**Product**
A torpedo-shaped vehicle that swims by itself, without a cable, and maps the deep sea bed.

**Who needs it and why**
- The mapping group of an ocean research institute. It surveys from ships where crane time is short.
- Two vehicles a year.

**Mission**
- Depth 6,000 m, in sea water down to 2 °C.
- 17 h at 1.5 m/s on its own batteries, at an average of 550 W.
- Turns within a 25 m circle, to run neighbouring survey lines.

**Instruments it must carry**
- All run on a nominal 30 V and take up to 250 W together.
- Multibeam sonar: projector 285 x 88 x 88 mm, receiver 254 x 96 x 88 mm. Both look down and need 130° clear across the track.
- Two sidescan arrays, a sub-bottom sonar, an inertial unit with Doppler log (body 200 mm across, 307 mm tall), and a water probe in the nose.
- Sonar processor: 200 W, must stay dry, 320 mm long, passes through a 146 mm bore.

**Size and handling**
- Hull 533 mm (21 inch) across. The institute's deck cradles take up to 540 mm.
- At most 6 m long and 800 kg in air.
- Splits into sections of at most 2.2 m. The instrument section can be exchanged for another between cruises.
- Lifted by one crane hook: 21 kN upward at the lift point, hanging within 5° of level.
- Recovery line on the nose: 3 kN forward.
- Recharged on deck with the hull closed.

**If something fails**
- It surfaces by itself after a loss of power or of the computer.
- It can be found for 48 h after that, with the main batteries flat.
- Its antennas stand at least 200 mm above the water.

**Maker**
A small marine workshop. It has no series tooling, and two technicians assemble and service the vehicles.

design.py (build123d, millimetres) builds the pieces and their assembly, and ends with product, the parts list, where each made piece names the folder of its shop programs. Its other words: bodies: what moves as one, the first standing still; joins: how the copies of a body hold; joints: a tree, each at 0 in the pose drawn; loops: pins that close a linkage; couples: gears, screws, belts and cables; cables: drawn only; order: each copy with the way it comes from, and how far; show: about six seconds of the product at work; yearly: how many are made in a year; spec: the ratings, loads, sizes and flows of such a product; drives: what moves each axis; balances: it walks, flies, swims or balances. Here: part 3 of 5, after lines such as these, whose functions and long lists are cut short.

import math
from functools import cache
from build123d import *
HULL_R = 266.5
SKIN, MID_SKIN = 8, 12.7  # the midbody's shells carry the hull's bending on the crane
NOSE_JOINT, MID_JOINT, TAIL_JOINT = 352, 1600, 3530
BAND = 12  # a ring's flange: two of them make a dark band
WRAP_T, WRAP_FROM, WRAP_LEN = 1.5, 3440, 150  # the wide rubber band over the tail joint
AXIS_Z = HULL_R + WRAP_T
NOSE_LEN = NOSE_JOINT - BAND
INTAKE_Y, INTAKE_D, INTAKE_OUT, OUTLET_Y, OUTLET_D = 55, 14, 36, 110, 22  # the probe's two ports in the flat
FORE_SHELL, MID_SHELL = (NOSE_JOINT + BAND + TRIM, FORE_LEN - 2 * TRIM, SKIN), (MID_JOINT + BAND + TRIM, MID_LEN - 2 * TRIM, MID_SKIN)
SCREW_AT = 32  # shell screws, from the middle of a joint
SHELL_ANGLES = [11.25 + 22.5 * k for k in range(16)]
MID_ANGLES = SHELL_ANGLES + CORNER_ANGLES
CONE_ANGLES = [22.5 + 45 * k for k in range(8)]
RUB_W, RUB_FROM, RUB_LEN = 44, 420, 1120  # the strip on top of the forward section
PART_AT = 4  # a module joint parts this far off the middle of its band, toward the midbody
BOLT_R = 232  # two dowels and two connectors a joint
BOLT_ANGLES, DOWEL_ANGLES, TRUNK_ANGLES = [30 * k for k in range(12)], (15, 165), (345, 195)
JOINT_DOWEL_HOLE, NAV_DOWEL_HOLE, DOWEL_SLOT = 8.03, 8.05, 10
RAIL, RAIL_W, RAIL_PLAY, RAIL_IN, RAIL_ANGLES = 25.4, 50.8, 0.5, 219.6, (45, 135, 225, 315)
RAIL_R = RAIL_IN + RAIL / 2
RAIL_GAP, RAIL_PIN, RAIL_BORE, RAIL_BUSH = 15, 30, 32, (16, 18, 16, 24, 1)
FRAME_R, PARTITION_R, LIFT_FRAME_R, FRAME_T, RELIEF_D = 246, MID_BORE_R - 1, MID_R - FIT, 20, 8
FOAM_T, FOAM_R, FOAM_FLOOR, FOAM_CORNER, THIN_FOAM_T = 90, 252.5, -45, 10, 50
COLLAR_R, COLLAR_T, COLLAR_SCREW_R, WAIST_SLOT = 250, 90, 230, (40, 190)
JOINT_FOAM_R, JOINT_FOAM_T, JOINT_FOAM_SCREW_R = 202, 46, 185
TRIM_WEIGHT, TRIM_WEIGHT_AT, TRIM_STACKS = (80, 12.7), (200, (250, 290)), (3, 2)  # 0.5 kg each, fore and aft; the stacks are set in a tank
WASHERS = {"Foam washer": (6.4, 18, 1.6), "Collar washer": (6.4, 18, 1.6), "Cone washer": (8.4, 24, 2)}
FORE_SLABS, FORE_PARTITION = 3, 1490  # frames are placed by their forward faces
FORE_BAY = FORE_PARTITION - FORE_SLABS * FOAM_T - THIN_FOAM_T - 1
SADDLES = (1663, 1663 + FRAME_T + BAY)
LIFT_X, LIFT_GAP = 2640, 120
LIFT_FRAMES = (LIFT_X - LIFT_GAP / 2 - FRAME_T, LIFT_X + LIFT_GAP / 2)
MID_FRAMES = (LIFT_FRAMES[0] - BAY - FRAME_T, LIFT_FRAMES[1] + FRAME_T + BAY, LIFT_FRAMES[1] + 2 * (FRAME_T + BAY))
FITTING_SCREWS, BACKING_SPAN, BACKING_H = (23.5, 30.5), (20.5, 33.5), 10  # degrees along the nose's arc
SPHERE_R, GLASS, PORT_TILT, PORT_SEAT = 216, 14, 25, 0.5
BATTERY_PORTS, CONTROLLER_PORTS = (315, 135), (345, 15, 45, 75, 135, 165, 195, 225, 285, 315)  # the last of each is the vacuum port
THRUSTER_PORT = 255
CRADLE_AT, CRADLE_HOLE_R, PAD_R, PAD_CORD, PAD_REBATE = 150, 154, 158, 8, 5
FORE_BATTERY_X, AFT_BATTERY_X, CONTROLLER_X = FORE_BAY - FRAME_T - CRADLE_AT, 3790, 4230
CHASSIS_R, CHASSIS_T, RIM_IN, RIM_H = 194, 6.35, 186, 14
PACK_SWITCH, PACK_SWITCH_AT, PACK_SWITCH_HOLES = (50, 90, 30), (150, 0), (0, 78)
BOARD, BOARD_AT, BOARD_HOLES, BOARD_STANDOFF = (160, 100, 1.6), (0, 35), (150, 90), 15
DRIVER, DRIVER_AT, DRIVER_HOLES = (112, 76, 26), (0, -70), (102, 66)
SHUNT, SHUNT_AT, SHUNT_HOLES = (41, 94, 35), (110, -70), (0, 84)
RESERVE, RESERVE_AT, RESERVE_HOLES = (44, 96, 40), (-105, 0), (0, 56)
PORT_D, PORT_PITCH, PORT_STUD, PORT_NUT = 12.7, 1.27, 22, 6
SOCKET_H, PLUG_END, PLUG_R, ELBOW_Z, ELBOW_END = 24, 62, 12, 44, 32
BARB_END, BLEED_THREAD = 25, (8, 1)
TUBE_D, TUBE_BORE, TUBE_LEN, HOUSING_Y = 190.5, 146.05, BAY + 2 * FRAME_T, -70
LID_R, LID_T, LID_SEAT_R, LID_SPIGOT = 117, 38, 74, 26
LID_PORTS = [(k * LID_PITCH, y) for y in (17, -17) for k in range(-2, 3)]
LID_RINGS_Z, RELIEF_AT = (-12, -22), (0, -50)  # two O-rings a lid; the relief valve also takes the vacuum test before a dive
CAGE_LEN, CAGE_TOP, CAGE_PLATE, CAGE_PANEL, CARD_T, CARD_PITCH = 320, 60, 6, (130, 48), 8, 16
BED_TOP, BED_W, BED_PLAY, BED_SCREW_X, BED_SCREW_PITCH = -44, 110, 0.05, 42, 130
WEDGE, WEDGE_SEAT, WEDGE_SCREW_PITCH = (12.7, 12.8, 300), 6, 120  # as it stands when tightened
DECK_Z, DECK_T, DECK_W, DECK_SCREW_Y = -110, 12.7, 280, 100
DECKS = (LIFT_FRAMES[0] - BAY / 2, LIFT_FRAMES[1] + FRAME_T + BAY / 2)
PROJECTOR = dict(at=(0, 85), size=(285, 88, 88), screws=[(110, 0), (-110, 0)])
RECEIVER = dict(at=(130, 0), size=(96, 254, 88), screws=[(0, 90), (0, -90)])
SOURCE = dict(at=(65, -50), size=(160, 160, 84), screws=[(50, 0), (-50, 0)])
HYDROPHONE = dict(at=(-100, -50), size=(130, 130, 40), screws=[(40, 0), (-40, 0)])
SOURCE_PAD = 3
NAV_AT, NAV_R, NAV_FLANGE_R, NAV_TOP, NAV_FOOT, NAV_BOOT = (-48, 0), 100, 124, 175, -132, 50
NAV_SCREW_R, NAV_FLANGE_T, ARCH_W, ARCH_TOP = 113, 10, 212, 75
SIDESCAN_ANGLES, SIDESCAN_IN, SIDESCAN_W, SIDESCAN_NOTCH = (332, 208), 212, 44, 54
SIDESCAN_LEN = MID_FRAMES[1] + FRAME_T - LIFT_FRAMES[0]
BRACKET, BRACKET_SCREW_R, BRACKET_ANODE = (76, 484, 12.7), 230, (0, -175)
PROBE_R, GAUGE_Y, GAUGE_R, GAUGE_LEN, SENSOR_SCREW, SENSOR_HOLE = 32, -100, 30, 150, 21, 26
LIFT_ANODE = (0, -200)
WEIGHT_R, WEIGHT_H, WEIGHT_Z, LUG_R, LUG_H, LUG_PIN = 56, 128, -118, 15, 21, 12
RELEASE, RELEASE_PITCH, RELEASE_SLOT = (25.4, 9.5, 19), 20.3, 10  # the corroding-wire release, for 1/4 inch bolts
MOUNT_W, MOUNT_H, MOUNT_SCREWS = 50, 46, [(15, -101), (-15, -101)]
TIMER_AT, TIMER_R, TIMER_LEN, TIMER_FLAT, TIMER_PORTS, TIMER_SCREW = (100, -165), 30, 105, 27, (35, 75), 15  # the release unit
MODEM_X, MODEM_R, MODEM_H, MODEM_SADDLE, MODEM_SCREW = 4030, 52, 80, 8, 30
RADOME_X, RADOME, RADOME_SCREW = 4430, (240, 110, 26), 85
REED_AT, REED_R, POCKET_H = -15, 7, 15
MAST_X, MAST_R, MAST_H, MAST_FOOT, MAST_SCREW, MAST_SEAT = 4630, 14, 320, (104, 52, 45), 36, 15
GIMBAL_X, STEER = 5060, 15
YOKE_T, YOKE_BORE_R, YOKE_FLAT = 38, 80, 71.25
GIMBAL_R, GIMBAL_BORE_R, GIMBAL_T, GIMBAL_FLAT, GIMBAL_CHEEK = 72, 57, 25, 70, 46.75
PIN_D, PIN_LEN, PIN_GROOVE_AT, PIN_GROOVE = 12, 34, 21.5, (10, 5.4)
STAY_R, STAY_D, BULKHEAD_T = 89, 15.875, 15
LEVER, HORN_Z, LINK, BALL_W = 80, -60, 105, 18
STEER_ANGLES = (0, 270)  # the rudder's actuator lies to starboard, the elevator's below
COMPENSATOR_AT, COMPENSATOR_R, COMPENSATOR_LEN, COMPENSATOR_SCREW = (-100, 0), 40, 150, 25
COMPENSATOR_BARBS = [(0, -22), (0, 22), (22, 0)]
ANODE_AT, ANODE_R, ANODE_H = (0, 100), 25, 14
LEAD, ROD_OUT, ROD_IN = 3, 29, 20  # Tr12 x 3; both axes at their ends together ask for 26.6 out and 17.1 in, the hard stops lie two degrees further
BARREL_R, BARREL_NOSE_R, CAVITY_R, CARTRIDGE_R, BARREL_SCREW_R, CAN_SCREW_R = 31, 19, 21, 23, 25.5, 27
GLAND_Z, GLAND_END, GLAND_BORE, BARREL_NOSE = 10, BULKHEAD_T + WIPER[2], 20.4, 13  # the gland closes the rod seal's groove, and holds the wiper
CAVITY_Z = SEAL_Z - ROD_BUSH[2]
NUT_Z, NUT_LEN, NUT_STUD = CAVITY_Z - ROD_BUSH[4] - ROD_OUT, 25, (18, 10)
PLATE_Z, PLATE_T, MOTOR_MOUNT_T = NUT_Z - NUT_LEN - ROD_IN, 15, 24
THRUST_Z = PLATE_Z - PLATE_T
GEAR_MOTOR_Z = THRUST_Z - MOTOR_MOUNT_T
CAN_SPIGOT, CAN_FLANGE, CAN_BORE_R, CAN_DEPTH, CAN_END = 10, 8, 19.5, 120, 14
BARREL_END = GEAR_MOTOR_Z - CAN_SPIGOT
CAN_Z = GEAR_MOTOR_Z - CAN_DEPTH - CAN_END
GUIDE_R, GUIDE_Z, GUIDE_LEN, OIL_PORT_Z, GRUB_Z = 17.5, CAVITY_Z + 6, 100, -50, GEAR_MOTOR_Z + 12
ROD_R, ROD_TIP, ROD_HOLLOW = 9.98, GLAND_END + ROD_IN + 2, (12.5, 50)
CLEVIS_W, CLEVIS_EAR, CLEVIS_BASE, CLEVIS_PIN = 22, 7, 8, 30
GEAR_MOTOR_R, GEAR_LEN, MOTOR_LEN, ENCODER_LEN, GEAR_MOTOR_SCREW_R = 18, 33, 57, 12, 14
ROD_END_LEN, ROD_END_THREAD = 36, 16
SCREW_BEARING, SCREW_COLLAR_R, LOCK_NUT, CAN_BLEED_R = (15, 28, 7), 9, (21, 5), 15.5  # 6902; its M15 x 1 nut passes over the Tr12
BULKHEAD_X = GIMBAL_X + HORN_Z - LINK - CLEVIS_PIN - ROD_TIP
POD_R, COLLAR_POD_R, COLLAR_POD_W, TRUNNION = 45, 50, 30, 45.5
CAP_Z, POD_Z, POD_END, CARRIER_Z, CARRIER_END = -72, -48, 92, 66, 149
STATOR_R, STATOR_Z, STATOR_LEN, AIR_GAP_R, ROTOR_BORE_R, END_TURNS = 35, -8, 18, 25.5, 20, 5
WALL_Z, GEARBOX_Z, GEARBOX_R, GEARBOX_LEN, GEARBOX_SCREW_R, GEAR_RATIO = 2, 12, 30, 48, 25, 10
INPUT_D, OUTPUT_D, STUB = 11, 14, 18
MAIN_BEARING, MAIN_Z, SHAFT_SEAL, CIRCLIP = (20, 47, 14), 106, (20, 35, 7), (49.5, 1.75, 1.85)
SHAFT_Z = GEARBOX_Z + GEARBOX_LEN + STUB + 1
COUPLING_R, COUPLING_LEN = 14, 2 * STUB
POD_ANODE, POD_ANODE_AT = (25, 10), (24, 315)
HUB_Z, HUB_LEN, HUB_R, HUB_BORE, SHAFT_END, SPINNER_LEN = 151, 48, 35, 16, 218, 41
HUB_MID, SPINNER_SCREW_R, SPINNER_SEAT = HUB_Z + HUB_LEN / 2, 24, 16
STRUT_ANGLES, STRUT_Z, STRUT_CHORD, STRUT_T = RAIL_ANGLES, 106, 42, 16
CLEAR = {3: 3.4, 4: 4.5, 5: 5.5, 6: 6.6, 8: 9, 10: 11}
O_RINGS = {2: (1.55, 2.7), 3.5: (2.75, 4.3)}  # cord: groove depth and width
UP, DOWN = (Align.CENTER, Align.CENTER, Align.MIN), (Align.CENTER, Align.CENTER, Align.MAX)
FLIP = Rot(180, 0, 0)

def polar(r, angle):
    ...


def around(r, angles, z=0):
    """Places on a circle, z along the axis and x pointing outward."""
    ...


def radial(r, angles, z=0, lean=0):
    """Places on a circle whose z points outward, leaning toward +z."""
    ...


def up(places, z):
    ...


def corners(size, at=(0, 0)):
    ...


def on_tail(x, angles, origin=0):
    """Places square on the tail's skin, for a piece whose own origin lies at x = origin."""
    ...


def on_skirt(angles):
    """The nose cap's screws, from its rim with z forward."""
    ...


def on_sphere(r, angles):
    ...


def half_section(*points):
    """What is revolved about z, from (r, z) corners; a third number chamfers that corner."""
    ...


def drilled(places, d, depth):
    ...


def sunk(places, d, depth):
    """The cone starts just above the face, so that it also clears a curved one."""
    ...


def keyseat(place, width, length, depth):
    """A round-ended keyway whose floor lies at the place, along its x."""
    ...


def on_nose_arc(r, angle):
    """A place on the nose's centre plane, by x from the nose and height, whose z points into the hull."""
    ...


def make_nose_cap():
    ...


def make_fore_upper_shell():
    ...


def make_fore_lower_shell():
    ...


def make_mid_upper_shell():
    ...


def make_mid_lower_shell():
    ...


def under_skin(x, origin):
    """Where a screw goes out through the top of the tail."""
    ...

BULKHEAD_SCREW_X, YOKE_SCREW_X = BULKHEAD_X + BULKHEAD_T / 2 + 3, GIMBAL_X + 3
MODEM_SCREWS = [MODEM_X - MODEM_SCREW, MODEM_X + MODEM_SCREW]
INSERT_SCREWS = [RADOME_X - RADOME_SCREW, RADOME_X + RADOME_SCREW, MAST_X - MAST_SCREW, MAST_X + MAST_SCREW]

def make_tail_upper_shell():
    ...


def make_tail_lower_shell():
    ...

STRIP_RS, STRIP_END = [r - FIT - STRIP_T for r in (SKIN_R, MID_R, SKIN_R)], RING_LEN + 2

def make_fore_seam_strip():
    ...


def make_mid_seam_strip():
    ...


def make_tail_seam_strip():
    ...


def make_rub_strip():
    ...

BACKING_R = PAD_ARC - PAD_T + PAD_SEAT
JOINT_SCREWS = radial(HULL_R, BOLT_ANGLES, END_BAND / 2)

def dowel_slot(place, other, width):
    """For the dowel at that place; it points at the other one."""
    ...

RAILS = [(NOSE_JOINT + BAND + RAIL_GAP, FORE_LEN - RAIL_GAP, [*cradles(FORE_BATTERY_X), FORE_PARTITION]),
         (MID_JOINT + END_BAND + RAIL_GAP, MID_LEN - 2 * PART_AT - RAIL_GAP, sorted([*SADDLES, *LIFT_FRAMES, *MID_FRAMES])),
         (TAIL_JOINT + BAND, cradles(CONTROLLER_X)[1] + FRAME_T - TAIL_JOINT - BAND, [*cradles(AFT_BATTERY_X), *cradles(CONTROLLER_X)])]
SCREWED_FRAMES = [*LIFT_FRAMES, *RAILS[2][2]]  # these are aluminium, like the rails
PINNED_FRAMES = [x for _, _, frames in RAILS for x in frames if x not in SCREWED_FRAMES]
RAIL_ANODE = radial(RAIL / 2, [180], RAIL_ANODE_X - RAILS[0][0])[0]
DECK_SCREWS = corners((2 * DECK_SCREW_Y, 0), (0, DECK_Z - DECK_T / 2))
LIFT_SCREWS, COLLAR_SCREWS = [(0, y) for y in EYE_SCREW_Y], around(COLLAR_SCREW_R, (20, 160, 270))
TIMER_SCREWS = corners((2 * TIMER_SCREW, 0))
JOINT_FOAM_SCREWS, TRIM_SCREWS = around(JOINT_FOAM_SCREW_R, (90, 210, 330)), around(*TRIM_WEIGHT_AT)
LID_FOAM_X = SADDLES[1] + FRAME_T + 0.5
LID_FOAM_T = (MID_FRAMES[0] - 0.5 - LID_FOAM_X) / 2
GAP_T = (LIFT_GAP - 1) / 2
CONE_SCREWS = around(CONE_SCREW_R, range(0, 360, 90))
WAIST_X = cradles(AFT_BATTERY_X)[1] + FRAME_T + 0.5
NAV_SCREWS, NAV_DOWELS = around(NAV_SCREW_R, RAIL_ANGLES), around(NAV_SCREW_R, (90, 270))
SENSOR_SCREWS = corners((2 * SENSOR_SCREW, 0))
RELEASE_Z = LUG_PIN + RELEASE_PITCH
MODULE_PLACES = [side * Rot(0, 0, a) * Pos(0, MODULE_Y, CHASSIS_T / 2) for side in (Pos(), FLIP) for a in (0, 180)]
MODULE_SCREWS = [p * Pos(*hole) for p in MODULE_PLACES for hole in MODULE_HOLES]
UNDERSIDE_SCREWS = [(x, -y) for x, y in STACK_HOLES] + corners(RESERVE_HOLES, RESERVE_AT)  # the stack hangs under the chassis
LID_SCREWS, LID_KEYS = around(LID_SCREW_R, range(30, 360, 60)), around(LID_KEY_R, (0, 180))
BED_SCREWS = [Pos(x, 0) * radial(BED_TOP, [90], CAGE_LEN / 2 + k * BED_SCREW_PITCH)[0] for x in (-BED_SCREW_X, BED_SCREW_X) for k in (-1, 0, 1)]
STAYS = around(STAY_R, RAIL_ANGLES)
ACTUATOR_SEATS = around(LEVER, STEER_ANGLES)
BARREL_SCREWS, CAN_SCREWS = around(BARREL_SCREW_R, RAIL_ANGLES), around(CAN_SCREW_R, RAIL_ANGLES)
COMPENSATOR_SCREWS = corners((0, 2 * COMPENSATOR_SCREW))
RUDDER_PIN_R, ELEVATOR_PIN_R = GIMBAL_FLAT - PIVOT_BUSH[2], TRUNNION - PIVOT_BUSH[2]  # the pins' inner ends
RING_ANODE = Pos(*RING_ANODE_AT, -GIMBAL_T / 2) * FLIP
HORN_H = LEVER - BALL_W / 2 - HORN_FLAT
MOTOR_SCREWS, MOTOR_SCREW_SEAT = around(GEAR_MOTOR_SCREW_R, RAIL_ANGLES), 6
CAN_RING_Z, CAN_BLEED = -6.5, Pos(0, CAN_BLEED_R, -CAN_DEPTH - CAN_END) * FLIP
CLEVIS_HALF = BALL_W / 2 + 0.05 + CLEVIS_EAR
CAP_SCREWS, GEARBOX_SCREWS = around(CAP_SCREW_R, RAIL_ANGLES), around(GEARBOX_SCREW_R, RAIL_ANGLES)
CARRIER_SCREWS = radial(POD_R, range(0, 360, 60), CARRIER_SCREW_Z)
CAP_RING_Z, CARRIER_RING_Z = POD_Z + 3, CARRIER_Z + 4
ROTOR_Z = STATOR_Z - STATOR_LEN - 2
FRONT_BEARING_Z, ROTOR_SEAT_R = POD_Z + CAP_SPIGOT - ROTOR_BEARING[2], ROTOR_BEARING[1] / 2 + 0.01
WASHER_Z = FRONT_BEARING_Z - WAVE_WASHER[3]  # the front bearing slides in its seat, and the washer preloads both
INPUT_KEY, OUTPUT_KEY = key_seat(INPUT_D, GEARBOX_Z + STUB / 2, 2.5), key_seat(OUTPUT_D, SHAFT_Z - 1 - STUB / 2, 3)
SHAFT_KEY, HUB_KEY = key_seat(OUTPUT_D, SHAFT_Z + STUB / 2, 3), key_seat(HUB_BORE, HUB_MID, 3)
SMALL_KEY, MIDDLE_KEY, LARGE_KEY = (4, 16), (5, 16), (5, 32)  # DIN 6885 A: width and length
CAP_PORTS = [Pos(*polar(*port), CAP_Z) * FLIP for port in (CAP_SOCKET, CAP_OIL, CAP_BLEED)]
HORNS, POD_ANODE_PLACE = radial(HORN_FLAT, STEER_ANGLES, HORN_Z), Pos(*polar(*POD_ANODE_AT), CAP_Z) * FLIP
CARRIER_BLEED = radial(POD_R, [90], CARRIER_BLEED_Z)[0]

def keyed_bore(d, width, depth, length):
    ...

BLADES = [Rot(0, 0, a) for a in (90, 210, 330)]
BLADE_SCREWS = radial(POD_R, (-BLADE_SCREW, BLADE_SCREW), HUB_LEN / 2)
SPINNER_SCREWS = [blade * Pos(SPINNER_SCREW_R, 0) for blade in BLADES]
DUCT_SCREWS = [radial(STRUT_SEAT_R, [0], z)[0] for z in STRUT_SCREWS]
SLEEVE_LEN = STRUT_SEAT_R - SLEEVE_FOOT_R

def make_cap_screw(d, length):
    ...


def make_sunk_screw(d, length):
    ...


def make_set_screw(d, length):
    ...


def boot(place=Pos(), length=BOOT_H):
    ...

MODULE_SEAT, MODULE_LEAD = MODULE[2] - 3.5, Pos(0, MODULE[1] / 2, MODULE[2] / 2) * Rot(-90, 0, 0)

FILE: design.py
@cache
def make_reserve_battery():
    with BuildPart() as battery:
        Box(*RESERVE, align=UP)
        fillet(battery.edges().filter_by(Axis.Y), 6)
        drilled(corners(RESERVE_HOLES), 3, 8)
    return battery.part


WEDGE_SCREWS = [radial(CAGE_TOP, [90], CAGE_LEN - WEDGE[2] / 2 + side * WEDGE_SCREW_PITCH / 2)[0] for side in (-1, 1)]


@cache
def make_sonar_cage():
    """Five cards on aluminium cores, between a base plate and a top plate."""
    standing, hanging = (Align.CENTER, Align.MIN), (Align.CENTER, Align.MAX)
    with BuildPart() as cage:
        with BuildSketch():
            with Locations((0, BED_TOP)):
                Rectangle(BED_W, CAGE_PLATE, align=standing)
                with GridLocations(CARD_PITCH, 0, 5, 1):
                    Rectangle(CARD_T, CAGE_TOP - BED_TOP, align=standing)
            with Locations((0, CAGE_TOP)):
                Rectangle(4 * CARD_PITCH + CARD_T, CAGE_PLATE, align=hanging)
        extrude(amount=CAGE_LEN)
        with Locations((0, 0, CAGE_LEN)):
            Box(*CAGE_PANEL, CAGE_PLATE, align=DOWN)  # takes the lid's leads
        drilled(BED_SCREWS, CLEAR[4], CAGE_PLATE)
        drilled(WEDGE_SCREWS, 3, 8)
    return cage.part


@cache
def make_wedge_lock():
    """It lies on the cage, with its screw toward the ported lid; its wedges are drawn as one bar"""
    width, height, length = WEDGE
    with BuildPart() as lock:
        with Locations((0, CAGE_TOP + height / 2, CAGE_LEN)):
            Box(width, height, length, align=DOWN)
            Hole(2, 4)
        with Locations(*up(WEDGE_SCREWS, height)):
            CounterBoreHole(CLEAR[3] / 2, 3, height - WEDGE_SEAT, height)
    return lock.part


def hung_unit(unit, round_body=False):
    length, width, height = unit["size"]
    with BuildPart() as body:
        if round_body:
            Cylinder(length / 2, height, align=DOWN)
        else:
            Box(length, width, height, align=DOWN)
        fillet(body.edges().group_by(Axis.Z)[0], 10)
        drilled(unit["screws"], 6, 15)
        boot()
    return body.part


@cache
def make_projector():
    return hung_unit(PROJECTOR)


@cache
def make_receiver():
    return hung_unit(RECEIVER)


@cache
def make_source():
    return hung_unit(SOURCE, True)


@cache
def make_hydrophone():
    return hung_unit(HYDROPHONE)


NAV_LEAD, SIDESCAN_OUT = radial(NAV_R - 8, [180], NAV_BOOT)[0], SIDESCAN_IN + 32
SIDESCAN_LEAD = Pos(SIDESCAN_IN + 8, 0, LIFT_X - LIFT_FRAMES[0]) * Rot(0, -90, 0)
SIDESCAN_SCREWS = [radial(SIDESCAN_OUT, [0], z)[0] for z in (FRAME_T / 2, SIDESCAN_LEN - FRAME_T / 2)]


@cache
def make_navigation_unit():
    with BuildPart() as unit:
        revolve(half_section((0, NAV_FOOT), (NAV_R - 72, NAV_FOOT), (NAV_R, NAV_FOOT + 26), (NAV_R, 0), (NAV_FLANGE_R, 0), (NAV_FLANGE_R, NAV_FLANGE_T),
                             (NAV_R, NAV_FLANGE_T), (NAV_R, NAV_TOP, 8), (0, NAV_TOP)), Axis.Z)
        drilled([p * Rot(0, 160, 0) for p in around(NAV_R - 38, RAIL_ANGLES, NAV_FOOT + 12)], 60, 4)  # the log's four faces
        drilled(NAV_SCREWS, CLEAR[8], NAV_FLANGE_T)
        drilled(NAV_DOWELS[1:], NAV_DOWEL_HOLE, NAV_FLANGE_T)  # ordered with a hole and a slot to align it by
        extrude(dowel_slot(*NAV_DOWELS, NAV_DOWEL_HOLE), NAV_FLANGE_T, mode=Mode.SUBTRACT)
        boot(NAV_LEAD)
    return unit.part


@cache
def make_sidescan():
    with BuildPart() as array:
        with Locations(((SIDESCAN_IN + SIDESCAN_OUT) / 2, 0)):
            Box(SIDESCAN_OUT - SIDESCAN_IN, SIDESCAN_W, SIDESCAN_LEN, align=UP)
        sunk(SIDESCAN_SCREWS, 6, SIDESCAN_OUT - SIDESCAN_IN)
        boot(SIDESCAN_LEAD)
    return array.part


@cache
def make_probe():
    front = NOSE_JOINT - BRACKET[2]  # the nose's flat, from the bracket
    with BuildPart() as probe:
        revolve(half_section((0, 0), (PROBE_R, 0), (PROBE_R, front - 60, 4), (INTAKE_D / 2, front - 60), (INTAKE_D / 2, front + INTAKE_OUT), (0, front + INTAKE_OUT)), Axis.Z)
        with Locations((0, PROBE_R, front - 90)):
            Box(24, 2 * (OUTLET_Y - INTAKE_Y - PROBE_R) + 24, 24)  # the pump's outlet
        with Locations((0, OUTLET_Y - INTAKE_Y, front - 90)):
            Cylinder(OUTLET_D / 2 - 1, 90 - SKIN - 1, align=UP)
        drilled([(0, 0, front + INTAKE_OUT), (0, OUTLET_Y - INTAKE_Y, front)], INTAKE_D - 4, 50)
        drilled(SENSOR_SCREWS, 6, 15)
        drilled([FLIP], PORT_D, PORT_STUD + 1)
    return probe.part


@cache
def make_gauge():
    with BuildPart() as gauge:
        revolve(half_section((0, 0), (GAUGE_R, 0), (GAUGE_R, GAUGE_LEN, 4), (6, GAUGE_LEN), (6, GAUGE_LEN + 14), (0, GAUGE_LEN + 14)), Axis.Z)
        drilled(SENSOR_SCREWS, 6, 15)
        drilled([FLIP], PORT_D, PORT_STUD + 1)
    return gauge.part


@cache
def make_release():
    with BuildPart() as release:
        with BuildSketch():
            SlotOverall(*RELEASE[:2])
        extrude(amount=RELEASE[2] / 2, both=True)
        with BuildSketch(Plane.XZ):
            with Locations((0, -RELEASE_PITCH / 2 - 4)):
                SlotCenterToCenter(RELEASE_PITCH - 8, 20.6, rotation=90)  # the wire loop
        extrude(amount=1.6, both=True)
        with Locations((0, 0, -RELEASE_PITCH)):
            Cylinder(8, RELEASE[1] - 1, rotation=(90, 0, 0))  # its sheave
        drilled([radial(0, [90], z)[0] for z in (0, -RELEASE_PITCH)], 6.35, RELEASE[1])
        with Locations((-8, 0, 0)):
            Cylinder(2.5, RELEASE[2], align=UP)
    return release.part


TIMER_SOCKETS = [radial(TIMER_FLAT, [90], z)[0] for z in TIMER_PORTS]


@cache
def make_release_unit():
    """It stands on z = 0; its sockets look up, along y."""
    with BuildPart() as unit:
        Cylinder(TIMER_R, TIMER_LEN, align=UP)
        fillet(unit.edges().sort_by(Axis.Z)[-1], 8)
        split(bisect_by=Plane.XZ.offset(-TIMER_FLAT))
        drilled(TIMER_SOCKETS, PORT_D, PORT_STUD + 1)
        drilled(TIMER_SCREWS, 6, 17)
    return unit.part


@cache
def make_modem():
    with BuildPart() as modem:
        Cylinder(MODEM_R, MODEM_H, align=UP)
        fillet(modem.edges().sort_by(Axis.Z)[-1], 12)
        drilled(corners((2 * MODEM_SCREW, 0)), 5, 14)
    return modem.part


@cache
def make_mast():
    with BuildPart() as mast:
        revolve(half_section((0, 0), (MAST_R, 0), (MAST_R, MAST_H - 55), (MAST_R + 3, MAST_H - 50), (MAST_R + 3, MAST_H - MAST_SEAT, 5), (0, MAST_H - MAST_SEAT)), Axis.Z)
    return mast.part


@cache
def make_compensator():
    with BuildPart() as compensator:
        revolve(half_section((0, 0), (COMPENSATOR_R, 0, 2), (COMPENSATOR_R, 60), (COMPENSATOR_R - 4, 60), (COMPENSATOR_R - 4, COMPENSATOR_LEN, 2), (0, COMPENSATOR_LEN)), Axis.Z)
        with Locations(*COMPENSATOR_BARBS):
            Cylinder(6.5, COMPENSATOR_LEN + BARB_END, align=UP)  # barbs under their union nuts
        drilled(COMPENSATOR_SCREWS, 6, 13)
    return compensator.part


@cache
def make_gear_head():
    with BuildPart() as head:
        revolve(half_section((0, -GEAR_LEN), (GEAR_MOTOR_R, -GEAR_LEN, 0.4), (GEAR_MOTOR_R, 0, 0.4), (11, 0), (11, 2.5), (4.1, 2.5), (4.1, -7), (0, -7)), Axis.Z)
        drilled(MOTOR_SCREWS, 3, 7)
    return head.part


ENCODER_Z = -GEAR_LEN - MOTOR_LEN - ENCODER_LEN


@cache
def make_steering_motor():
    with BuildPart() as motor:
        revolve(half_section((0, ENCODER_Z), (GEAR_MOTOR_R - 2, ENCODER_Z, 1), (GEAR_MOTOR_R - 2, ENCODER_Z + ENCODER_LEN), (GEAR_MOTOR_R - 0.1, ENCODER_Z + ENCODER_LEN, 1),
                             (GEAR_MOTOR_R - 0.1, -GEAR_LEN), (0, -GEAR_LEN)), Axis.Z)
        with Locations((0, 0, ENCODER_Z)):
            Box(12, 5, 4, align=DOWN)  # four-way plug: supply and CAN
    return motor.part


@cache
def make_gear_motor_shaft():
    with BuildPart() as shaft:
        revolve(half_section((0, -7), (4, -7), (4, 20, 0.4), (0, 20)), Axis.Z)
        with Locations((0, 7, 5)):
            Box(8, 8, 15, align=UP, mode=Mode.SUBTRACT)  # the flat
    return shaft.part

LOCK_Z, LOCK_END, LEAD_END = THRUST_Z + SCREW_BEARING[2], PLATE_Z - 1, NUT_Z + ROD_OUT - NUT_STUD[1] - 1
GRUB = radial(SCREW_COLLAR_R, [90], GRUB_Z)[0]


@cache
def make_lead_screw():
    journal = SCREW_BEARING[0] / 2
    with BuildPart() as screw:
        revolve(half_section((4.02, GEAR_MOTOR_Z + 4), (SCREW_COLLAR_R, GEAR_MOTOR_Z + 4, 0.5), (SCREW_COLLAR_R, THRUST_Z), (journal, THRUST_Z), (journal, LOCK_END, 0.6),
                             (5.95, LOCK_END), (5.95, LEAD_END, 1), (0, LEAD_END), (0, GEAR_MOTOR_Z + 21), (4.02, GEAR_MOTOR_Z + 21)), Axis.Z)
        drilled([GRUB], 4, SCREW_COLLAR_R)
    return screw.part


@cache
def make_lead_nut():
    r, stud = CAVITY_R - 0.5, NUT_STUD[0] / 2
    with BuildPart() as nut:
        revolve(half_section((6, -NUT_LEN), (r, -NUT_LEN, 0.5), (r, 10 - NUT_LEN), (13, 10 - NUT_LEN), (13, 0, 0.5), (stud, 0), (stud, -NUT_STUD[1]), (6, -NUT_STUD[1])), Axis.Z)
        with Locations((r, 0, -NUT_LEN)):
            Box(2 * (r - GUIDE_R + 2.2), 4.1, 10, align=UP, mode=Mode.SUBTRACT)  # rides on the guide pin
    return nut.part


@cache
def make_stator():
    with BuildPart() as stack:
        Cylinder(STATOR_R, STATOR_LEN, align=UP)
        Hole(AIR_GAP_R)
        with PolarLocations(AIR_GAP_R, 18):
            Box(2.4, 1.2, STATOR_LEN, align=UP, mode=Mode.SUBTRACT)
    return stack.part


def end_turns(z0, z1):
    return half_section((AIR_GAP_R + 1.3, z0), (STATOR_R - 2, z0), (STATOR_R - 2, z1, 1.5), (AIR_GAP_R + 1.3, z1, 1.5))


@cache
def make_windings():
    with BuildPart() as windings:
        revolve(end_turns(0, -END_TURNS), Axis.Z)
        revolve(end_turns(STATOR_LEN, STATOR_LEN + END_TURNS), Axis.Z)
    return windings.part


@cache
def make_rotor():
    with BuildPart() as rotor:
        Cylinder(AIR_GAP_R - 0.6, STATOR_LEN + 4, align=UP)
        Hole(ROTOR_BORE_R)
        with PolarLocations(AIR_GAP_R - 0.6, 20):
            Box(5, 0.5, STATOR_LEN + 4, align=UP, mode=Mode.SUBTRACT)
    return rotor.part


CORE_R, SUN_R, RUNS = 10, 5, 0.1
INPUT_RACE, OUTPUT_RACE = (16, 14, 22), (22, 22.3, 36)  # each turns in its own room: radius, from, to


@cache
def make_gearbox():
    with BuildPart() as case:
        revolve(half_section((CORE_R + RUNS, 0), (GEARBOX_R, 0, 0.5), (GEARBOX_R, GEARBOX_LEN, 1), (CORE_R + RUNS, GEARBOX_LEN)), Axis.Z)
        for r, z0, z1 in (INPUT_RACE, OUTPUT_RACE):
            drilled([(0, 0, (z0 + z1) / 2)], 2 * (r + RUNS), (z1 - z0) / 2 + 0.2)
        drilled(GEARBOX_SCREWS, 4, 8)
    return case.part


@cache
def make_gearbox_input():
    r, z0, z1 = INPUT_RACE
    with BuildPart() as hub:
        revolve(half_section((0, 0.5), (CORE_R, 0.5), (CORE_R, z0), (r, z0), (r, z1), (SUN_R, z1), (SUN_R, OUTPUT_RACE[2] - 1), (0, OUTPUT_RACE[2] - 1)), Axis.Z)
        keyed_bore(INPUT_D, SMALL_KEY[0], 1.8, STUB + 1)
    return hub.part


@cache
def make_gearbox_output():
    (r, z0, z1), stub = OUTPUT_RACE, OUTPUT_D / 2 - 0.01
    with BuildPart() as shaft:
        revolve(half_section((0, z1), (SUN_R + RUNS, z1), (SUN_R + RUNS, z0), (r, z0), (r, z1), (CORE_R, z1), (CORE_R, GEARBOX_LEN), (stub, GEARBOX_LEN),
                             (stub, GEARBOX_LEN + STUB, 0.5), (0, GEARBOX_LEN + STUB)), Axis.Z)
        keyseat(Pos(0, 0, -GEARBOX_Z) * OUTPUT_KEY, *MIDDLE_KEY, 3)
    return shaft.part


# ======== Where every copy lies ========

HULL = Pos(0, 0, AXIS_Z) * Rot(0, 0, 90)


def aft(x):
    """On the axis at x: z aft, y up."""
    return HULL * Plane.YZ.offset(x).location


def fore(x):
    """On the axis at x: z forward, y up."""
    return aft(x) * Rot(0, 180, 0)


def on(bases, places):
    return [base * (p if isinstance(p, Location) else Pos(*p)) for base in bases for p in places]


def point(place, z=0):
    return (place * Pos(0, 0, z)).position


def heading(place):
    return point(place, 1) - point(place)


def aimed(place, target):
    """Turned about its z, so that its x looks at the target."""
    way = (place.inverse() * Pos(target)).position
    return place * Rot(0, 0, round(math.degrees(math.atan2(way.Y, way.X))))


def in_hull(x, angle, r):
    return point(aft(x) * Pos(*polar(r, angle)))


def outward(angle):
    return in_hull(0, angle, 1) - point(HULL)


def slabs(frame, first, count):
    return [aft(frame + FRAME_T + 0.5 + k * FOAM_T) for k in range(first, first + count)]


def on_hull(*stations, angles=SHELL_ANGLES):
    return [aft(0) * p for x in stations for p in radial(HULL_R, angles, x)]


def on_rails(frames):
    return [aft(0) * p for x in frames for p in radial(RAIL_IN + RAIL, RAIL_ANGLES, x + FRAME_T / 2)]


OVER = Rot(0, 0, 180)
FORE_ROWS, MID_ROWS = on_hull(NOSE_JOINT + SCREW_AT, MID_JOINT - SCREW_AT), on_hull(MID_JOINT + SCREW_AT, TAIL_JOINT - SCREW_AT, angles=MID_ANGLES)
TAIL_ROW, BULKHEAD_ROW, YOKE_ROW = on_hull(TAIL_JOINT + SCREW_AT), *[on([aft(0)], on_tail(x, CONE_ANGLES)) for x in (BULKHEAD_SCREW_X, YOKE_SCREW_X)]
NOSE, SIDE_VIEW, NOSE_RING = fore(NOSE_LEN), HULL * Rot(90, 0, 0), fore(NOSE_JOINT)
MID_RINGS, END_RINGS = [aft(MID_JOINT + PART_AT), fore(TAIL_JOINT - PART_AT)], [fore(MID_JOINT + PART_AT), aft(TAIL_JOINT - PART_AT)]
FORE_RAILS, MID_RAILS, TAIL_RAILS = [on([aft(start)], around(RAIL_R, RAIL_ANGLES)) for start, _, _ in RAILS]
BATTERIES, CONTROLLER = [fore(x) * Rot(0, 0, -90) for x in (FORE_BATTERY_X, AFT_BATTERY_X)], aft(CONTROLLER_X)
SPHERES = [*BATTERIES, CONTROLLER]
CRADLES = [p for x in (FORE_BATTERY_X, AFT_BATTERY_X, CONTROLLER_X) for p in (aft(x - CRADLE_AT - FRAME_T), fore(x + CRADLE_AT + FRAME_T))]
GLASS_PORTS = on(BATTERIES, on_sphere(SPHERE_R - PORT_SEAT, BATTERY_PORTS[:-1])) + on([CONTROLLER], on_sphere(SPHERE_R - PORT_SEAT, CONTROLLER_PORTS[:-1]))
VACUUM_PORTS = on(BATTERIES, on_sphere(SPHERE_R - PORT_SEAT, BATTERY_PORTS[-1:])) + on([CONTROLLER], on_sphere(SPHERE_R - PORT_SEAT, CONTROLLER_PORTS[-1:]))
SPHERE_POWER, = on([CONTROLLER], on_sphere(SPHERE_R - PORT_SEAT, [THRUSTER_PORT]))
PACK_SWITCHES = on(BATTERIES, [(*PACK_SWITCH_AT, CHASSIS_T / 2)])
CHASSIS_TOP, CHASSIS_BOTTOM = CONTROLLER * Pos(0, 0, CHASSIS_T / 2), CONTROLLER * Pos(0, 0, -CHASSIS_T / 2) * FLIP
PARTITIONS = [aft(FORE_PARTITION), aft(MID_FRAMES[2])]
JOINT_FOAMS = on(PARTITIONS[:1], [(0, 0, FRAME_T), (0, 0, FRAME_T + JOINT_FOAM_T)]) + up(PARTITIONS[1:], FRAME_T)
TRIM_SEATS = [(cradle * p * FLIP, count) for cradle, count in zip((CRADLES[0], CRADLES[-1]), TRIM_STACKS) for p in TRIM_SCREWS]
HOUSING = aft(SADDLES[0]) * Pos(0, HOUSING_Y)
LIDS = [HOUSING * FLIP, HOUSING * Pos(0, 0, TUBE_LEN)]
SONAR_PORTS, CAGE = on(up(LIDS[1:], LID_T), LID_PORTS), HOUSING * Pos(0, -BED_PLAY, LID_SPIGOT)
LIFT = [fore(LIFT_FRAMES[0] + FRAME_T), aft(LIFT_FRAMES[1])]
DECK_ENDS = [fore(MID_FRAMES[0] + FRAME_T), aft(MID_FRAMES[1])]
SONAR_DECK, NAV_DECK = [HULL * Pos(x, 0, DECK_Z) for x in DECKS]
HUNG = [(SONAR_DECK, PROJECTOR), (SONAR_DECK, SOURCE), (SONAR_DECK, HYDROPHONE), (NAV_DECK, RECEIVER)]
HUNG_AT = [plate * Pos(*unit["at"], -DECK_T) for plate, unit in HUNG]
NAV = NAV_DECK * Pos(*NAV_AT)
SIDESCANS = on([aft(LIFT_FRAMES[0])], around(0, SIDESCAN_ANGLES))
WEIGHT = HULL * Pos(LIFT_X, 0, WEIGHT_Z)
SENSORS = [NOSE_RING * Pos(0, y, BRACKET[2]) for y in (INTAKE_Y, GAUGE_Y)]
SENSOR_PORTS = [p * FLIP for p in SENSORS]
TIMER = LIFT[0] * Pos(*TIMER_AT) * Rot(0, 180, 0)
RELEASE_PORTS = on([TIMER], TIMER_SOCKETS)
MODEM, RADOME_ON, MAST = [aft(0) * on_tail(x, [90])[0] for x in (MODEM_X, RADOME_X, MAST_X)]
BULKHEAD, POD, YOKE = aft(BULKHEAD_X), aft(GIMBAL_X), aft(GIMBAL_X - YOKE_T / 2)
ACTUATORS = on([BULKHEAD], ACTUATOR_SEATS)
CASES = [ACTUATORS[0], ACTUATORS[1] * OVER]  # the rudder's oil port faces up, the elevator's to the compensator's side
CLEVIS_BALLS, HORN_BALLS = up(ACTUATORS, ROD_TIP + CLEVIS_PIN), up(ACTUATORS, ROD_TIP + CLEVIS_PIN + LINK)
COMPENSATOR = BULKHEAD * Pos(*COMPENSATOR_AT) * FLIP
CANS = [p * Rot(0, 0, -a) * Pos(0, 0, GEAR_MOTOR_Z) for p, a in zip(ACTUATORS, STEER_ANGLES)]  # both bleed plugs lie on top
# One or more on each group of metal that touches; their seats, and the countersinks of rails and rings, are left bare.
ANODES = [BULKHEAD * Pos(*ANODE_AT, BULKHEAD_T), NOSE_RING * Pos(*BRACKET_ANODE, BRACKET[2]), *on(FORE_RAILS[2:], [RAIL_ANODE]),
          *on(up(LIFT, FRAME_T), [LIFT_ANODE]), *on(CRADLES[2:3], [p * FLIP for p in TRIM_SCREWS])]
POD_ANODES = on([POD], [POD_ANODE_PLACE, RING_ANODE])
HUB = POD * Pos(0, 0, HUB_Z)
CAN_PORTS = [p * FLIP for p in up(ACTUATORS, CAN_Z)]
POD_PORT, POD_OIL, POD_BLEED = on([POD], CAP_PORTS)
PORT_AT = dict(zip(CONTROLLER_PORTS, GLASS_PORTS[2:]))
PACK_TURNS = [in_hull(FORE_BATTERY_X - 210, TRUNK_ANGLES[0], BOLT_R), in_hull(AFT_BATTERY_X - 210, TRUNK_ANGLES[0], BOLT_R - 6)]  # where their leads enter the channel
ELBOWS = [*map(aimed, GLASS_PORTS, PACK_TURNS), *[aimed(p, point(PORT_AT[angle], PLUG_END + 30)) for p, angle in zip(CAN_PORTS, (165, 225))]]
LINK_ROD = LINK - 2 * (ROD_END_LEN - ROD_END_THREAD + 2)

AT = {
    # Skin
    "Nose cap": [NOSE],
    "Fore upper shell": [aft(FORE_SHELL[0])],
    "Fore lower shell": [aft(FORE_SHELL[0]) * OVER],
    "Mid upper shell": [aft(MID_SHELL[0])],
    "Mid lower shell": [aft(MID_SHELL[0]) * OVER],
    "Tail upper shell": [aft(TAIL_JOINT + BAND)],
    "Tail lower shell": [aft(TAIL_JOINT + BAND) * OVER],
    "Fore seam strip": on([aft(NOSE_JOINT + STRIP_END)], [Pos(), OVER]),
    "Mid seam strip": on([aft(MID_JOINT + STRIP_END)], [Pos(), OVER]),
    "Tail seam strip": on([aft(TAIL_JOINT + STRIP_END)], [Pos(), OVER]),
    "Rub strip": [aft(RUB_FROM) * Rot(0, 0, 90)],
    "Joint wrap": [aft(WRAP_FROM) * Rot(0, 0, 90)],
    "Shell bush": FORE_ROWS + TAIL_ROW + BULKHEAD_ROW,
    "Mid bush": MID_ROWS,
    "Yoke bush": YOKE_ROW,
    "Shell screw": on([NOSE], on_skirt(SHELL_ANGLES)) + FORE_ROWS + TAIL_ROW + BULKHEAD_ROW + YOKE_ROW,
    "Mid shell screw": MID_ROWS,
    "Nose fitting": [SIDE_VIEW],
    "Fitting pad": [SIDE_VIEW],
    "Fitting backing": [SIDE_VIEW],
    "Fitting screw": [SIDE_VIEW * on_nose_arc(BACKING_R - BACKING_H, a) for a in FITTING_SCREWS],
    "Modem saddle": [MODEM],
    "Modem": up([MODEM], MODEM_SADDLE),
    "Modem screw": [aft(0) * under_skin(x, 0) for x in MODEM_SCREWS],
    "Radome": [RADOME_ON],
    "Deck switch": [RADOME_ON * Pos(-REED_AT, 0, 1)],
    "Mast foot": [MAST],
    "Mast": up([MAST], MAST_SEAT),
    "Insert": up([aft(0) * under_skin(x, 0) for x in INSERT_SCREWS], -SKIN - 0.5),
    "Insert screw": [aft(0) * under_skin(x, 0) for x in INSERT_SCREWS],
    # Frames
    "Nose ring": [NOSE_RING],
    "Mid ring": MID_RINGS,
    "End ring": END_RINGS,
    "Joint bolt": on(END_RINGS, JOINT_SCREWS),
    "Joint dowel": on(MID_RINGS, around(BOLT_R, DOWEL_ANGLES, -10)),
    "Trunk socket": on(MID_RINGS[:1], around(BOLT_R, TRUNK_ANGLES, BAND)) + on(MID_RINGS[1:], around(BOLT_R, TRUNK_ANGLES[::-1], BAND)),
    "Trunk plug": on(END_RINGS[:1], around(BOLT_R, TRUNK_ANGLES[::-1])) + on(END_RINGS[1:], around(BOLT_R, TRUNK_ANGLES)),
    "Fore rail": FORE_RAILS,
    "Mid rail": MID_RAILS,
    "Tail rail": TAIL_RAILS,
    "Rail bush": [p * FLIP for p in FORE_RAILS + MID_RAILS],
    "Rail pin": up(FORE_RAILS + MID_RAILS, -RAIL_GAP),
    "Rail screw": on([NOSE_RING, *[p * FLIP for p in (END_RINGS[0], *MID_RINGS, END_RINGS[1])]], around(RAIL_R, RAIL_ANGLES)),
    "Frame screw": on_rails(SCREWED_FRAMES),
    "Frame pin": on_rails(PINNED_FRAMES),
    "Frame": DECK_ENDS,
    "Partition": PARTITIONS,
    "Lift frame": LIFT,
    "Saddle": [aft(x) for x in SADDLES],
    "Fore cradle": CRADLES[:2],
    "Tail cradle": CRADLES[2:],
    "Cradle cord": up(CRADLES, FRAME_T - PAD_REBATE + PAD_CORD / 2),
    "Trim weight": [seat * Pos(0, 0, k * TRIM_WEIGHT[1]) for seat, count in TRIM_SEATS for k in range(count)],
    "Fore trim screw": [seat * Pos(0, 0, count * TRIM_WEIGHT[1]) for seat, count in TRIM_SEATS[:2]],
    "Aft trim screw": [seat * Pos(0, 0, count * TRIM_WEIGHT[1]) for seat, count in TRIM_SEATS[2:]],
    "Lift eye": [SIDE_VIEW * Pos(LIFT_X, 0)],
    "Lift screw": on(up(LIFT, FRAME_T), LIFT_SCREWS),
    "Pole foam": [fore(FORE_BAY + 0.5 + FOAM_T)],
    "Joint foam": JOINT_FOAMS,
    "Foam washer": on(up(JOINT_FOAMS[1:], JOINT_FOAM_T), JOINT_FOAM_SCREWS),
    "Long foam screw": on(up(JOINT_FOAMS[1:2], JOINT_FOAM_T + WASHERS["Foam washer"][2]), JOINT_FOAM_SCREWS),
    "Short foam screw": on(up(JOINT_FOAMS[2:], JOINT_FOAM_T + WASHERS["Foam washer"][2]), JOINT_FOAM_SCREWS),
    "Lid foam": [aft(LID_FOAM_X), aft(LID_FOAM_X + LID_FOAM_T)],
    "Full foam": slabs(FORE_BAY - FRAME_T, 1, FORE_SLABS - 1) + slabs(MID_FRAMES[1], 0, 4),
    "Thin foam": slabs(FORE_BAY - FRAME_T, FORE_SLABS, 1),
    "Upper foam": slabs(MID_FRAMES[0], 0, 4) + slabs(LIFT_FRAMES[1], 3, 1),
    "Arch foam": slabs(LIFT_FRAMES[1], 0, 3),
    "Housing foam": slabs(SADDLES[0], 0, 4),
    "Sphere collar": up(CRADLES, FRAME_T),
    "Eye foam": [aft(LIFT_X - GAP_T), aft(LIFT_X)],
    "Cone foam": [fore(BULKHEAD_X)],
    "Taper foam": [fore(BULKHEAD_X - FOAM_T)],
    "Collar washer": on(up(CRADLES, FRAME_T + COLLAR_T), COLLAR_SCREWS),
    "Collar screw": on(up(CRADLES, FRAME_T + COLLAR_T + WASHERS["Collar washer"][2]), COLLAR_SCREWS),
    "Cone washer": on([fore(BULKHEAD_X - 2 * FOAM_T)], CONE_SCREWS),
    "Cone screw": on([fore(BULKHEAD_X - 2 * FOAM_T - WASHERS["Cone washer"][2])], CONE_SCREWS),
    "Waist block": [aft(WAIST_X)],
    # Spheres
    "Hemisphere": [p * FLIP for p in SPHERES],
    "Battery hemisphere": BATTERIES,
    "Controller hemisphere": [CONTROLLER],
    "Sphere tape": SPHERES,
    "Chassis rim": SPHERES,
    "Battery chassis": BATTERIES,
    "Battery module": on(BATTERIES, MODULE_PLACES),
    "Module screw": on(BATTERIES, up(MODULE_SCREWS, MODULE_SEAT)),
    "Pack switch": PACK_SWITCHES,
    "Pack switch screw": on(up(PACK_SWITCHES, 4), corners(PACK_SWITCH_HOLES)),
    "Controller chassis": [CONTROLLER],
    "Standoff": on([CHASSIS_TOP], corners(BOARD_HOLES, BOARD_AT)),
    "Power board": [CHASSIS_TOP * Pos(*BOARD_AT, BOARD_STANDOFF)],
    "Board screw": on(up([CHASSIS_TOP], BOARD_STANDOFF + BOARD[2]), corners(BOARD_HOLES, BOARD_AT)),
    "Thruster driver": [CHASSIS_TOP * Pos(*DRIVER_AT)],
    "Driver screw": on(up([CHASSIS_TOP], 4), corners(DRIVER_HOLES, DRIVER_AT)),
    "Shunt regulator": [CHASSIS_TOP * Pos(*SHUNT_AT)],
    "Shunt screw": on(up([CHASSIS_TOP], 4), corners(SHUNT_HOLES, SHUNT_AT)),
    "Computer": [CHASSIS_BOTTOM],
    "Reserve battery": [CHASSIS_BOTTOM * Pos(*RESERVE_AT)],
    "Computer screw": on([CHASSIS_TOP], UNDERSIDE_SCREWS),
    "Wet socket": GLASS_PORTS + SONAR_PORTS + SENSOR_PORTS + RELEASE_PORTS + CAN_PORTS,
    "Wet plug": GLASS_PORTS[2:] + SONAR_PORTS + SENSOR_PORTS + RELEASE_PORTS,
    "Power socket": [SPHERE_POWER, POD_PORT],
    "Power plug": [SPHERE_POWER, POD_PORT],
    "Power nut": [SPHERE_POWER * Pos(0, 0, 2 * PORT_SEAT - GLASS) * FLIP],
    "Elbow plug": ELBOWS,
    "Vacuum port": VACUUM_PORTS,
    "Port nut": [p * FLIP for p in up(GLASS_PORTS + VACUUM_PORTS, 2 * PORT_SEAT - GLASS)],
    # Payload
    "Sonar tube": [HOUSING],
    "Blind lid": LIDS[:1],
    "Ported lid": LIDS[1:],
    "Lid O-ring": on(LIDS, [(0, 0, z + O_RINGS[3.5][1] / 2) for z in LID_RINGS_Z]),
    "Relief valve": on(LIDS[1:], [(*RELIEF_AT, LID_T)]),
    "Lid screw": on(up(LIDS, LID_T), LID_SCREWS + LID_KEYS),
    "Heat bed": [CAGE],
    "Sonar electronics": [CAGE],
    "Bed screw": on([CAGE], up(BED_SCREWS, CAGE_PLATE)),
    "Wedge lock": [CAGE],
    "Wedge screw": on([CAGE], up(WEDGE_SCREWS, WEDGE_SEAT)),
    "Sonar deck": [SONAR_DECK],
    "Navigation deck": [NAV_DECK],
    "Deck screw": on([p * Rot(0, 180, 0) for p in LIFT] + up(DECK_ENDS, FRAME_T), DECK_SCREWS),
    "Multibeam projector": HUNG_AT[:1],
    "Source pad": HUNG_AT[1:2],
    "Sub-bottom source": up(HUNG_AT[1:2], -SOURCE_PAD),
    "Sub-bottom receiver": HUNG_AT[2:3],
    "Multibeam receiver": HUNG_AT[3:],
    "Sonar screw": [plate * Pos(*unit["at"]) * Pos(*p) for plate, unit in HUNG for p in unit["screws"]],
    "Navigation unit": [NAV],
    "Navigation screw": on([NAV], up(NAV_SCREWS, NAV_FLANGE_T)),
    "Navigation dowel": on([NAV], up(NAV_DOWELS, -12)),
    "Sidescan array": SIDESCANS,
    "Sidescan screw": on(SIDESCANS, SIDESCAN_SCREWS),
    "Probe bracket": [NOSE_RING],
    "Bracket screw": on([NOSE_RING], around(BRACKET_SCREW_R, (90, 270), BRACKET[2])),
    "Probe": SENSORS[:1],
    "Pressure gauge": SENSORS[1:],
    "Sensor screw": on([p * FLIP for p in up(SENSORS, -BRACKET[2])], SENSOR_SCREWS),
    "Release mount": [WEIGHT],
    "Release unit": [TIMER],
    "Mount screw": on(up(LIFT, FRAME_T), MOUNT_SCREWS) + on([LIFT[0] * Pos(*TIMER_AT, FRAME_T)], TIMER_SCREWS),
    "Drop weight": [WEIGHT],
    "Weight pin": on([WEIGHT], radial(-14, [90], LUG_PIN)),
    "Release": up([WEIGHT], RELEASE_Z),
    "Release bolt": on([WEIGHT], radial(MOUNT_W / 2, [90], RELEASE_Z)),
    # Gimbal
    "Tail bulkhead": [BULKHEAD],
    "Yoke": [YOKE],
    "Stay": on([BULKHEAD], up(STAYS, BULKHEAD_T)),
    "Stay screw": on([BULKHEAD], [p * FLIP for p in STAYS]),
    "Yoke screw": on([YOKE], up(STAYS, YOKE_T - 18)),
    "Anode": ANODES,
    "Anode screw": up(ANODES, ANODE_H),
    "Compensator": [COMPENSATOR],
    "Compensator screw": on([BULKHEAD * Pos(*COMPENSATOR_AT, BULKHEAD_T)], COMPENSATOR_SCREWS),
    "Gimbal ring": [POD],
    "Pivot bush": on([POD], radial(GIMBAL_FLAT, (90, 270)) + radial(TRUNNION, (0, 180))),
    "Gimbal pin": on([POD], radial(RUDDER_PIN_R, (90, 270)) + radial(ELEVATOR_PIN_R, (0, 180))),
    "Pin screw": on([POD], around(RUDDER_PIN_R + PIN_GROOVE_AT, (90, 270), PIN_GROOVE[0] / 2 + 6) + around(ELEVATOR_PIN_R + PIN_GROOVE_AT, (0, 180), PIN_GROOVE[0] / 2 + 6)),
    "Horn": on([POD], HORNS),
    "Horn screw": on([POD], up(HORNS, HORN_H + BALL_W)),
    "Rod end": [p for clevis, horn in zip(CLEVIS_BALLS, HORN_BALLS) for p in (clevis * FLIP, horn)],
    "Rod end ball": [p for clevis, horn in zip(CLEVIS_BALLS, HORN_BALLS) for p in (clevis * FLIP, horn)],
    "Link rod": up(CLEVIS_BALLS, (LINK + LINK_ROD) / 2),
    "Jam nut": on(CLEVIS_BALLS, [Pos(0, 0, ROD_END_LEN), Pos(0, 0, LINK - ROD_END_LEN) * FLIP]),
    # Actuators
    "Barrel": CASES,
    "Gland": CASES,
    "Barrel screw": on(up(CASES, GLAND_END), BARREL_SCREWS),
    "Rod wiper": up(CASES, BULKHEAD_T),
    "Rod seal": [p * FLIP for p in up(CASES, GLAND_Z)],
    "Rod bush": [p * FLIP for p in up(CASES, CAVITY_Z)],
    "Guide pin": on(CASES, [(GUIDE_R, 0, GUIDE_Z - GUIDE_LEN)]),
    "Bearing plate": up(CASES, THRUST_Z),
    "Screw bearing outer": up(CASES, THRUST_Z),
    "Screw bearing inner": up(CASES, THRUST_Z),
    "Screw lock nut": up(CASES, LOCK_Z),
    "Lead screw": CASES,
    "Lead screw grub": on(CASES, [GRUB]),
    "Lead nut": up(CASES, NUT_Z),
    "Push rod": CASES,
    "Clevis": up(ACTUATORS, ROD_TIP),
    "Clevis screw": up(ACTUATORS, ROD_TIP + CLEVIS_BASE),
    "Clevis bolt": on(CLEVIS_BALLS, radial(CLEVIS_HALF, [0])),
    "Clevis nut": on(CLEVIS_BALLS, radial(CLEVIS_HALF, [180])),
    "Motor mount": up(CASES, GEAR_MOTOR_Z),
    "Gear head": up(CASES, GEAR_MOTOR_Z),
    "Steering motor": up(CASES, GEAR_MOTOR_Z),
    "Gear motor shaft": up(CASES, GEAR_MOTOR_Z),
    "Gear motor screw": on(up(CASES, GEAR_MOTOR_Z + MOTOR_SCREW_SEAT), MOTOR_SCREWS),
    "Motor can": CANS,
    "Can O-ring": up(CASES, GEAR_MOTOR_Z + CAN_RING_Z + O_RINGS[2][1] / 2),
    "Can screw": on(up(CASES, BARREL_END - CAN_FLANGE), [p * FLIP for p in CAN_SCREWS]),
    "Oil barb": on(CASES, radial(BARREL_R + 0.5, [90], OIL_PORT_Z)) + [POD_OIL],
    "Bleed plug": up(on(CANS, [CAN_BLEED]) + [POD_BLEED, POD * CARRIER_BLEED], -0.3),
    # Pod
    "Pod housing": [POD],
    "Pod cap": [POD],
    "Cap O-ring": up([POD], CAP_RING_Z + O_RINGS[2][1] / 2),
    "Cap screw": on(up([POD], CAP_Z), [p * FLIP for p in CAP_SCREWS]),
    "Pod anode": POD_ANODES,
    "Pod anode screw": up(POD_ANODES, POD_ANODE[1]),
    "Stator": [POD * Pos(0, 0, STATOR_Z) * FLIP],
    "Windings": [POD * Pos(0, 0, STATOR_Z) * FLIP],
    "Rotor": up([POD], ROTOR_Z),
    "Rotor shaft": [POD],
    "Rotor bearing outer": on([POD], [(0, 0, FRONT_BEARING_Z), (0, 0, WALL_Z)]),
    "Rotor bearing inner": on([POD], [(0, 0, FRONT_BEARING_Z), (0, 0, WALL_Z)]),
    "Wave washer": up([POD], WASHER_Z),
    "Rotor key": [POD * INPUT_KEY],
    "Gearbox": up([POD], GEARBOX_Z),
    "Gearbox input": up([POD], GEARBOX_Z),
    "Gearbox output": up([POD], GEARBOX_Z),
    "Gearbox screw": on(up([POD], WALL_Z), [p * FLIP for p in GEARBOX_SCREWS]),

    "Coupling key": on([POD], [OUTPUT_KEY, SHAFT_KEY]),
    "Coupling": up([POD], SHAFT_Z + STUB - COUPLING_LEN),
    "Coupling screw": on([POD], radial(OUTPUT_D / 2 + 5.99, [180], SHAFT_Z + STUB / 2)),
    "Bearing carrier": [POD],
    "Carrier O-ring": up([POD], CARRIER_RING_Z + O_RINGS[2][1] / 2),
    "Carrier screw": on([POD], CARRIER_SCREWS),
    "Main bearing outer": on([POD], [(0, 0, MAIN_Z + k * MAIN_BEARING[2]) for k in (0, 1)]),
    "Main bearing inner": on([POD], [(0, 0, MAIN_Z + k * MAIN_BEARING[2]) for k in (0, 1)]),
    "Circlip": up([POD], MAIN_Z - CIRCLIP[1]),
    "Shaft lock nut": [POD * Pos(0, 0, MAIN_Z) * FLIP],
    "Shaft seal": [POD * Pos(0, 0, CARRIER_END - 0.5) * FLIP],
    "Propeller shaft": [POD],
    "Hub key": [POD * HUB_KEY],
    "Hub": [HUB],
    "Hub washer": up([HUB], HUB_LEN),
    "Hub nut": up([HUB], HUB_LEN + 2.5),
    "Blade": on([HUB], BLADES),
    "Blade screw": on(on([HUB], BLADES), BLADE_SCREWS),
    "Spinner": up([HUB], HUB_LEN),
    "Spinner screw": on(up([HUB], HUB_LEN + SPINNER_SEAT), SPINNER_SCREWS),
    "Duct": on([POD], around(0, STRUT_ANGLES[:1])),
    "Duct strut": on([POD], around(0, STRUT_ANGLES)),
    "Duct sleeve": on(on([POD], around(0, STRUT_ANGLES)), up(DUCT_SCREWS, -SLEEVE_LEN)),
    "Duct screw": on(on([POD], around(0, STRUT_ANGLES)), DUCT_SCREWS),
}


# Screws, all A4-70 stainless: standard, thread and length. Those in metal go in with threadlocker, as do the push rods in their nuts.
SCREWS = {
    "Fitting screw": ("ISO4762", 8, 45), "Pack switch screw": ("ISO4762", 4, 10), "Module screw": ("ISO4762", 5, 100), "Board screw": ("ISO4762", 3, 6),
    "Driver screw": ("ISO4762", 4, 10), "Lid screw": ("ISO4762", 6, 50), "Sonar screw": ("ISO4762", 6, 25), "Navigation screw": ("ISO4762", 8, 20),
    "Bracket screw": ("ISO4762", 8, 25), "Sensor screw": ("ISO4762", 6, 25), "Release bolt": ("ISO4762", 6, 50), "Stay screw": ("ISO4762", 6, 30),
    "Yoke screw": ("ISO4762", 6, 35), "Anode screw": ("ISO4762", 8, 25), "Compensator screw": ("ISO4762", 6, 25), "Horn screw": ("ISO4762", 8, 60),
    "Barrel screw": ("ISO4762", 5, 30), "Clevis screw": ("ISO4762", 8, 20), "Clevis bolt": ("ISO4762", 8, 45), "Gear motor screw": ("ISO4762", 3, 12),
    "Can screw": ("ISO4762", 4, 16), "Cap screw": ("ISO4762", 4, 35), "Gearbox screw": ("ISO4762", 4, 16), "Spinner screw": ("ISO4762", 4, 25),
    "Duct screw": ("ISO4762", 6, 140), "Collar screw": ("ISO4762", 6, 110), "Cone screw": ("ISO4762", 8, 200), "Long foam screw": ("ISO4762", 6, 110),
    "Short foam screw": ("ISO4762", 6, 65), "Fore trim screw": ("ISO4762", 8, 55), "Aft trim screw": ("ISO4762", 8, 45), "Pod anode screw": ("ISO4762", 5, 20),
    "Shunt screw": ("ISO4762", 4, 10), "Bed screw": ("ISO4762", 4, 12), "Wedge screw": ("ISO4762", 3, 12),
    "Shell screw": ("ISO10642", 6, 20), "Modem screw": ("ISO10642", 5, 25), "Insert screw": ("ISO10642", 5, 20), "Rail screw": ("ISO10642", 10, 35),
    "Frame screw": ("ISO10642", 6, 45), "Lift screw": ("ISO10642", 10, 45), "Computer screw": ("ISO10642", 3, 12), "Deck screw": ("ISO10642", 6, 35),
    "Sidescan screw": ("ISO10642", 6, 45), "Mount screw": ("ISO10642", 6, 35), "Carrier screw": ("ISO10642", 4, 14), "Blade screw": ("ISO10642", 5, 20),
    "Joint bolt": ("ISO10642", 6, 60), "Mid shell screw": ("ISO10642", 6, 25),
    "Pin screw": ("ISO4026", 5, 6), "Lead screw grub": ("ISO4026", 4, 6), "Coupling screw": ("ISO4026", 5, 6),
}


def screw(name):
    standard, d, length = SCREWS[name]
    return {"ISO4762": make_cap_screw, "ISO10642": make_sunk_screw, "ISO4026": make_set_screw}[standard](d, length)


if __name__ == "__main__":
    assembly = Compound(children=[
        *[place * make_nose_cap() for place in AT["Nose cap"]],  # Nose cap
        *[place * make_fore_upper_shell() for place in AT["Fore upper shell"]],  # Fore upper shell
        *[place * make_fore_lower_shell() for place in AT["Fore lower shell"]],  # Fore lower shell
        *[place * make_mid_upper_shell() for place in AT["Mid upper shell"]],  # Mid upper shell
        *[place * make_mid_lower_shell() for place in AT["Mid lower shell"]],  # Mid lower shell
        *[place * make_tail_upper_shell() for place in AT["Tail upper shell"]],  # Tail upper shell
        *[place * make_tail_lower_shell() for place in AT["Tail lower shell"]],  # Tail lower shell
        *[place * make_fore_seam_strip() for place in AT["Fore seam strip"]],  # Fore seam strip
        *[place * make_mid_seam_strip() for place in AT["Mid seam strip"]],  # Mid seam strip
        *[place * make_tail_seam_strip() for place in AT["Tail seam strip"]],  # Tail seam strip
        *[place * make_rub_strip() for place in AT["Rub strip"]],  # Rub strip
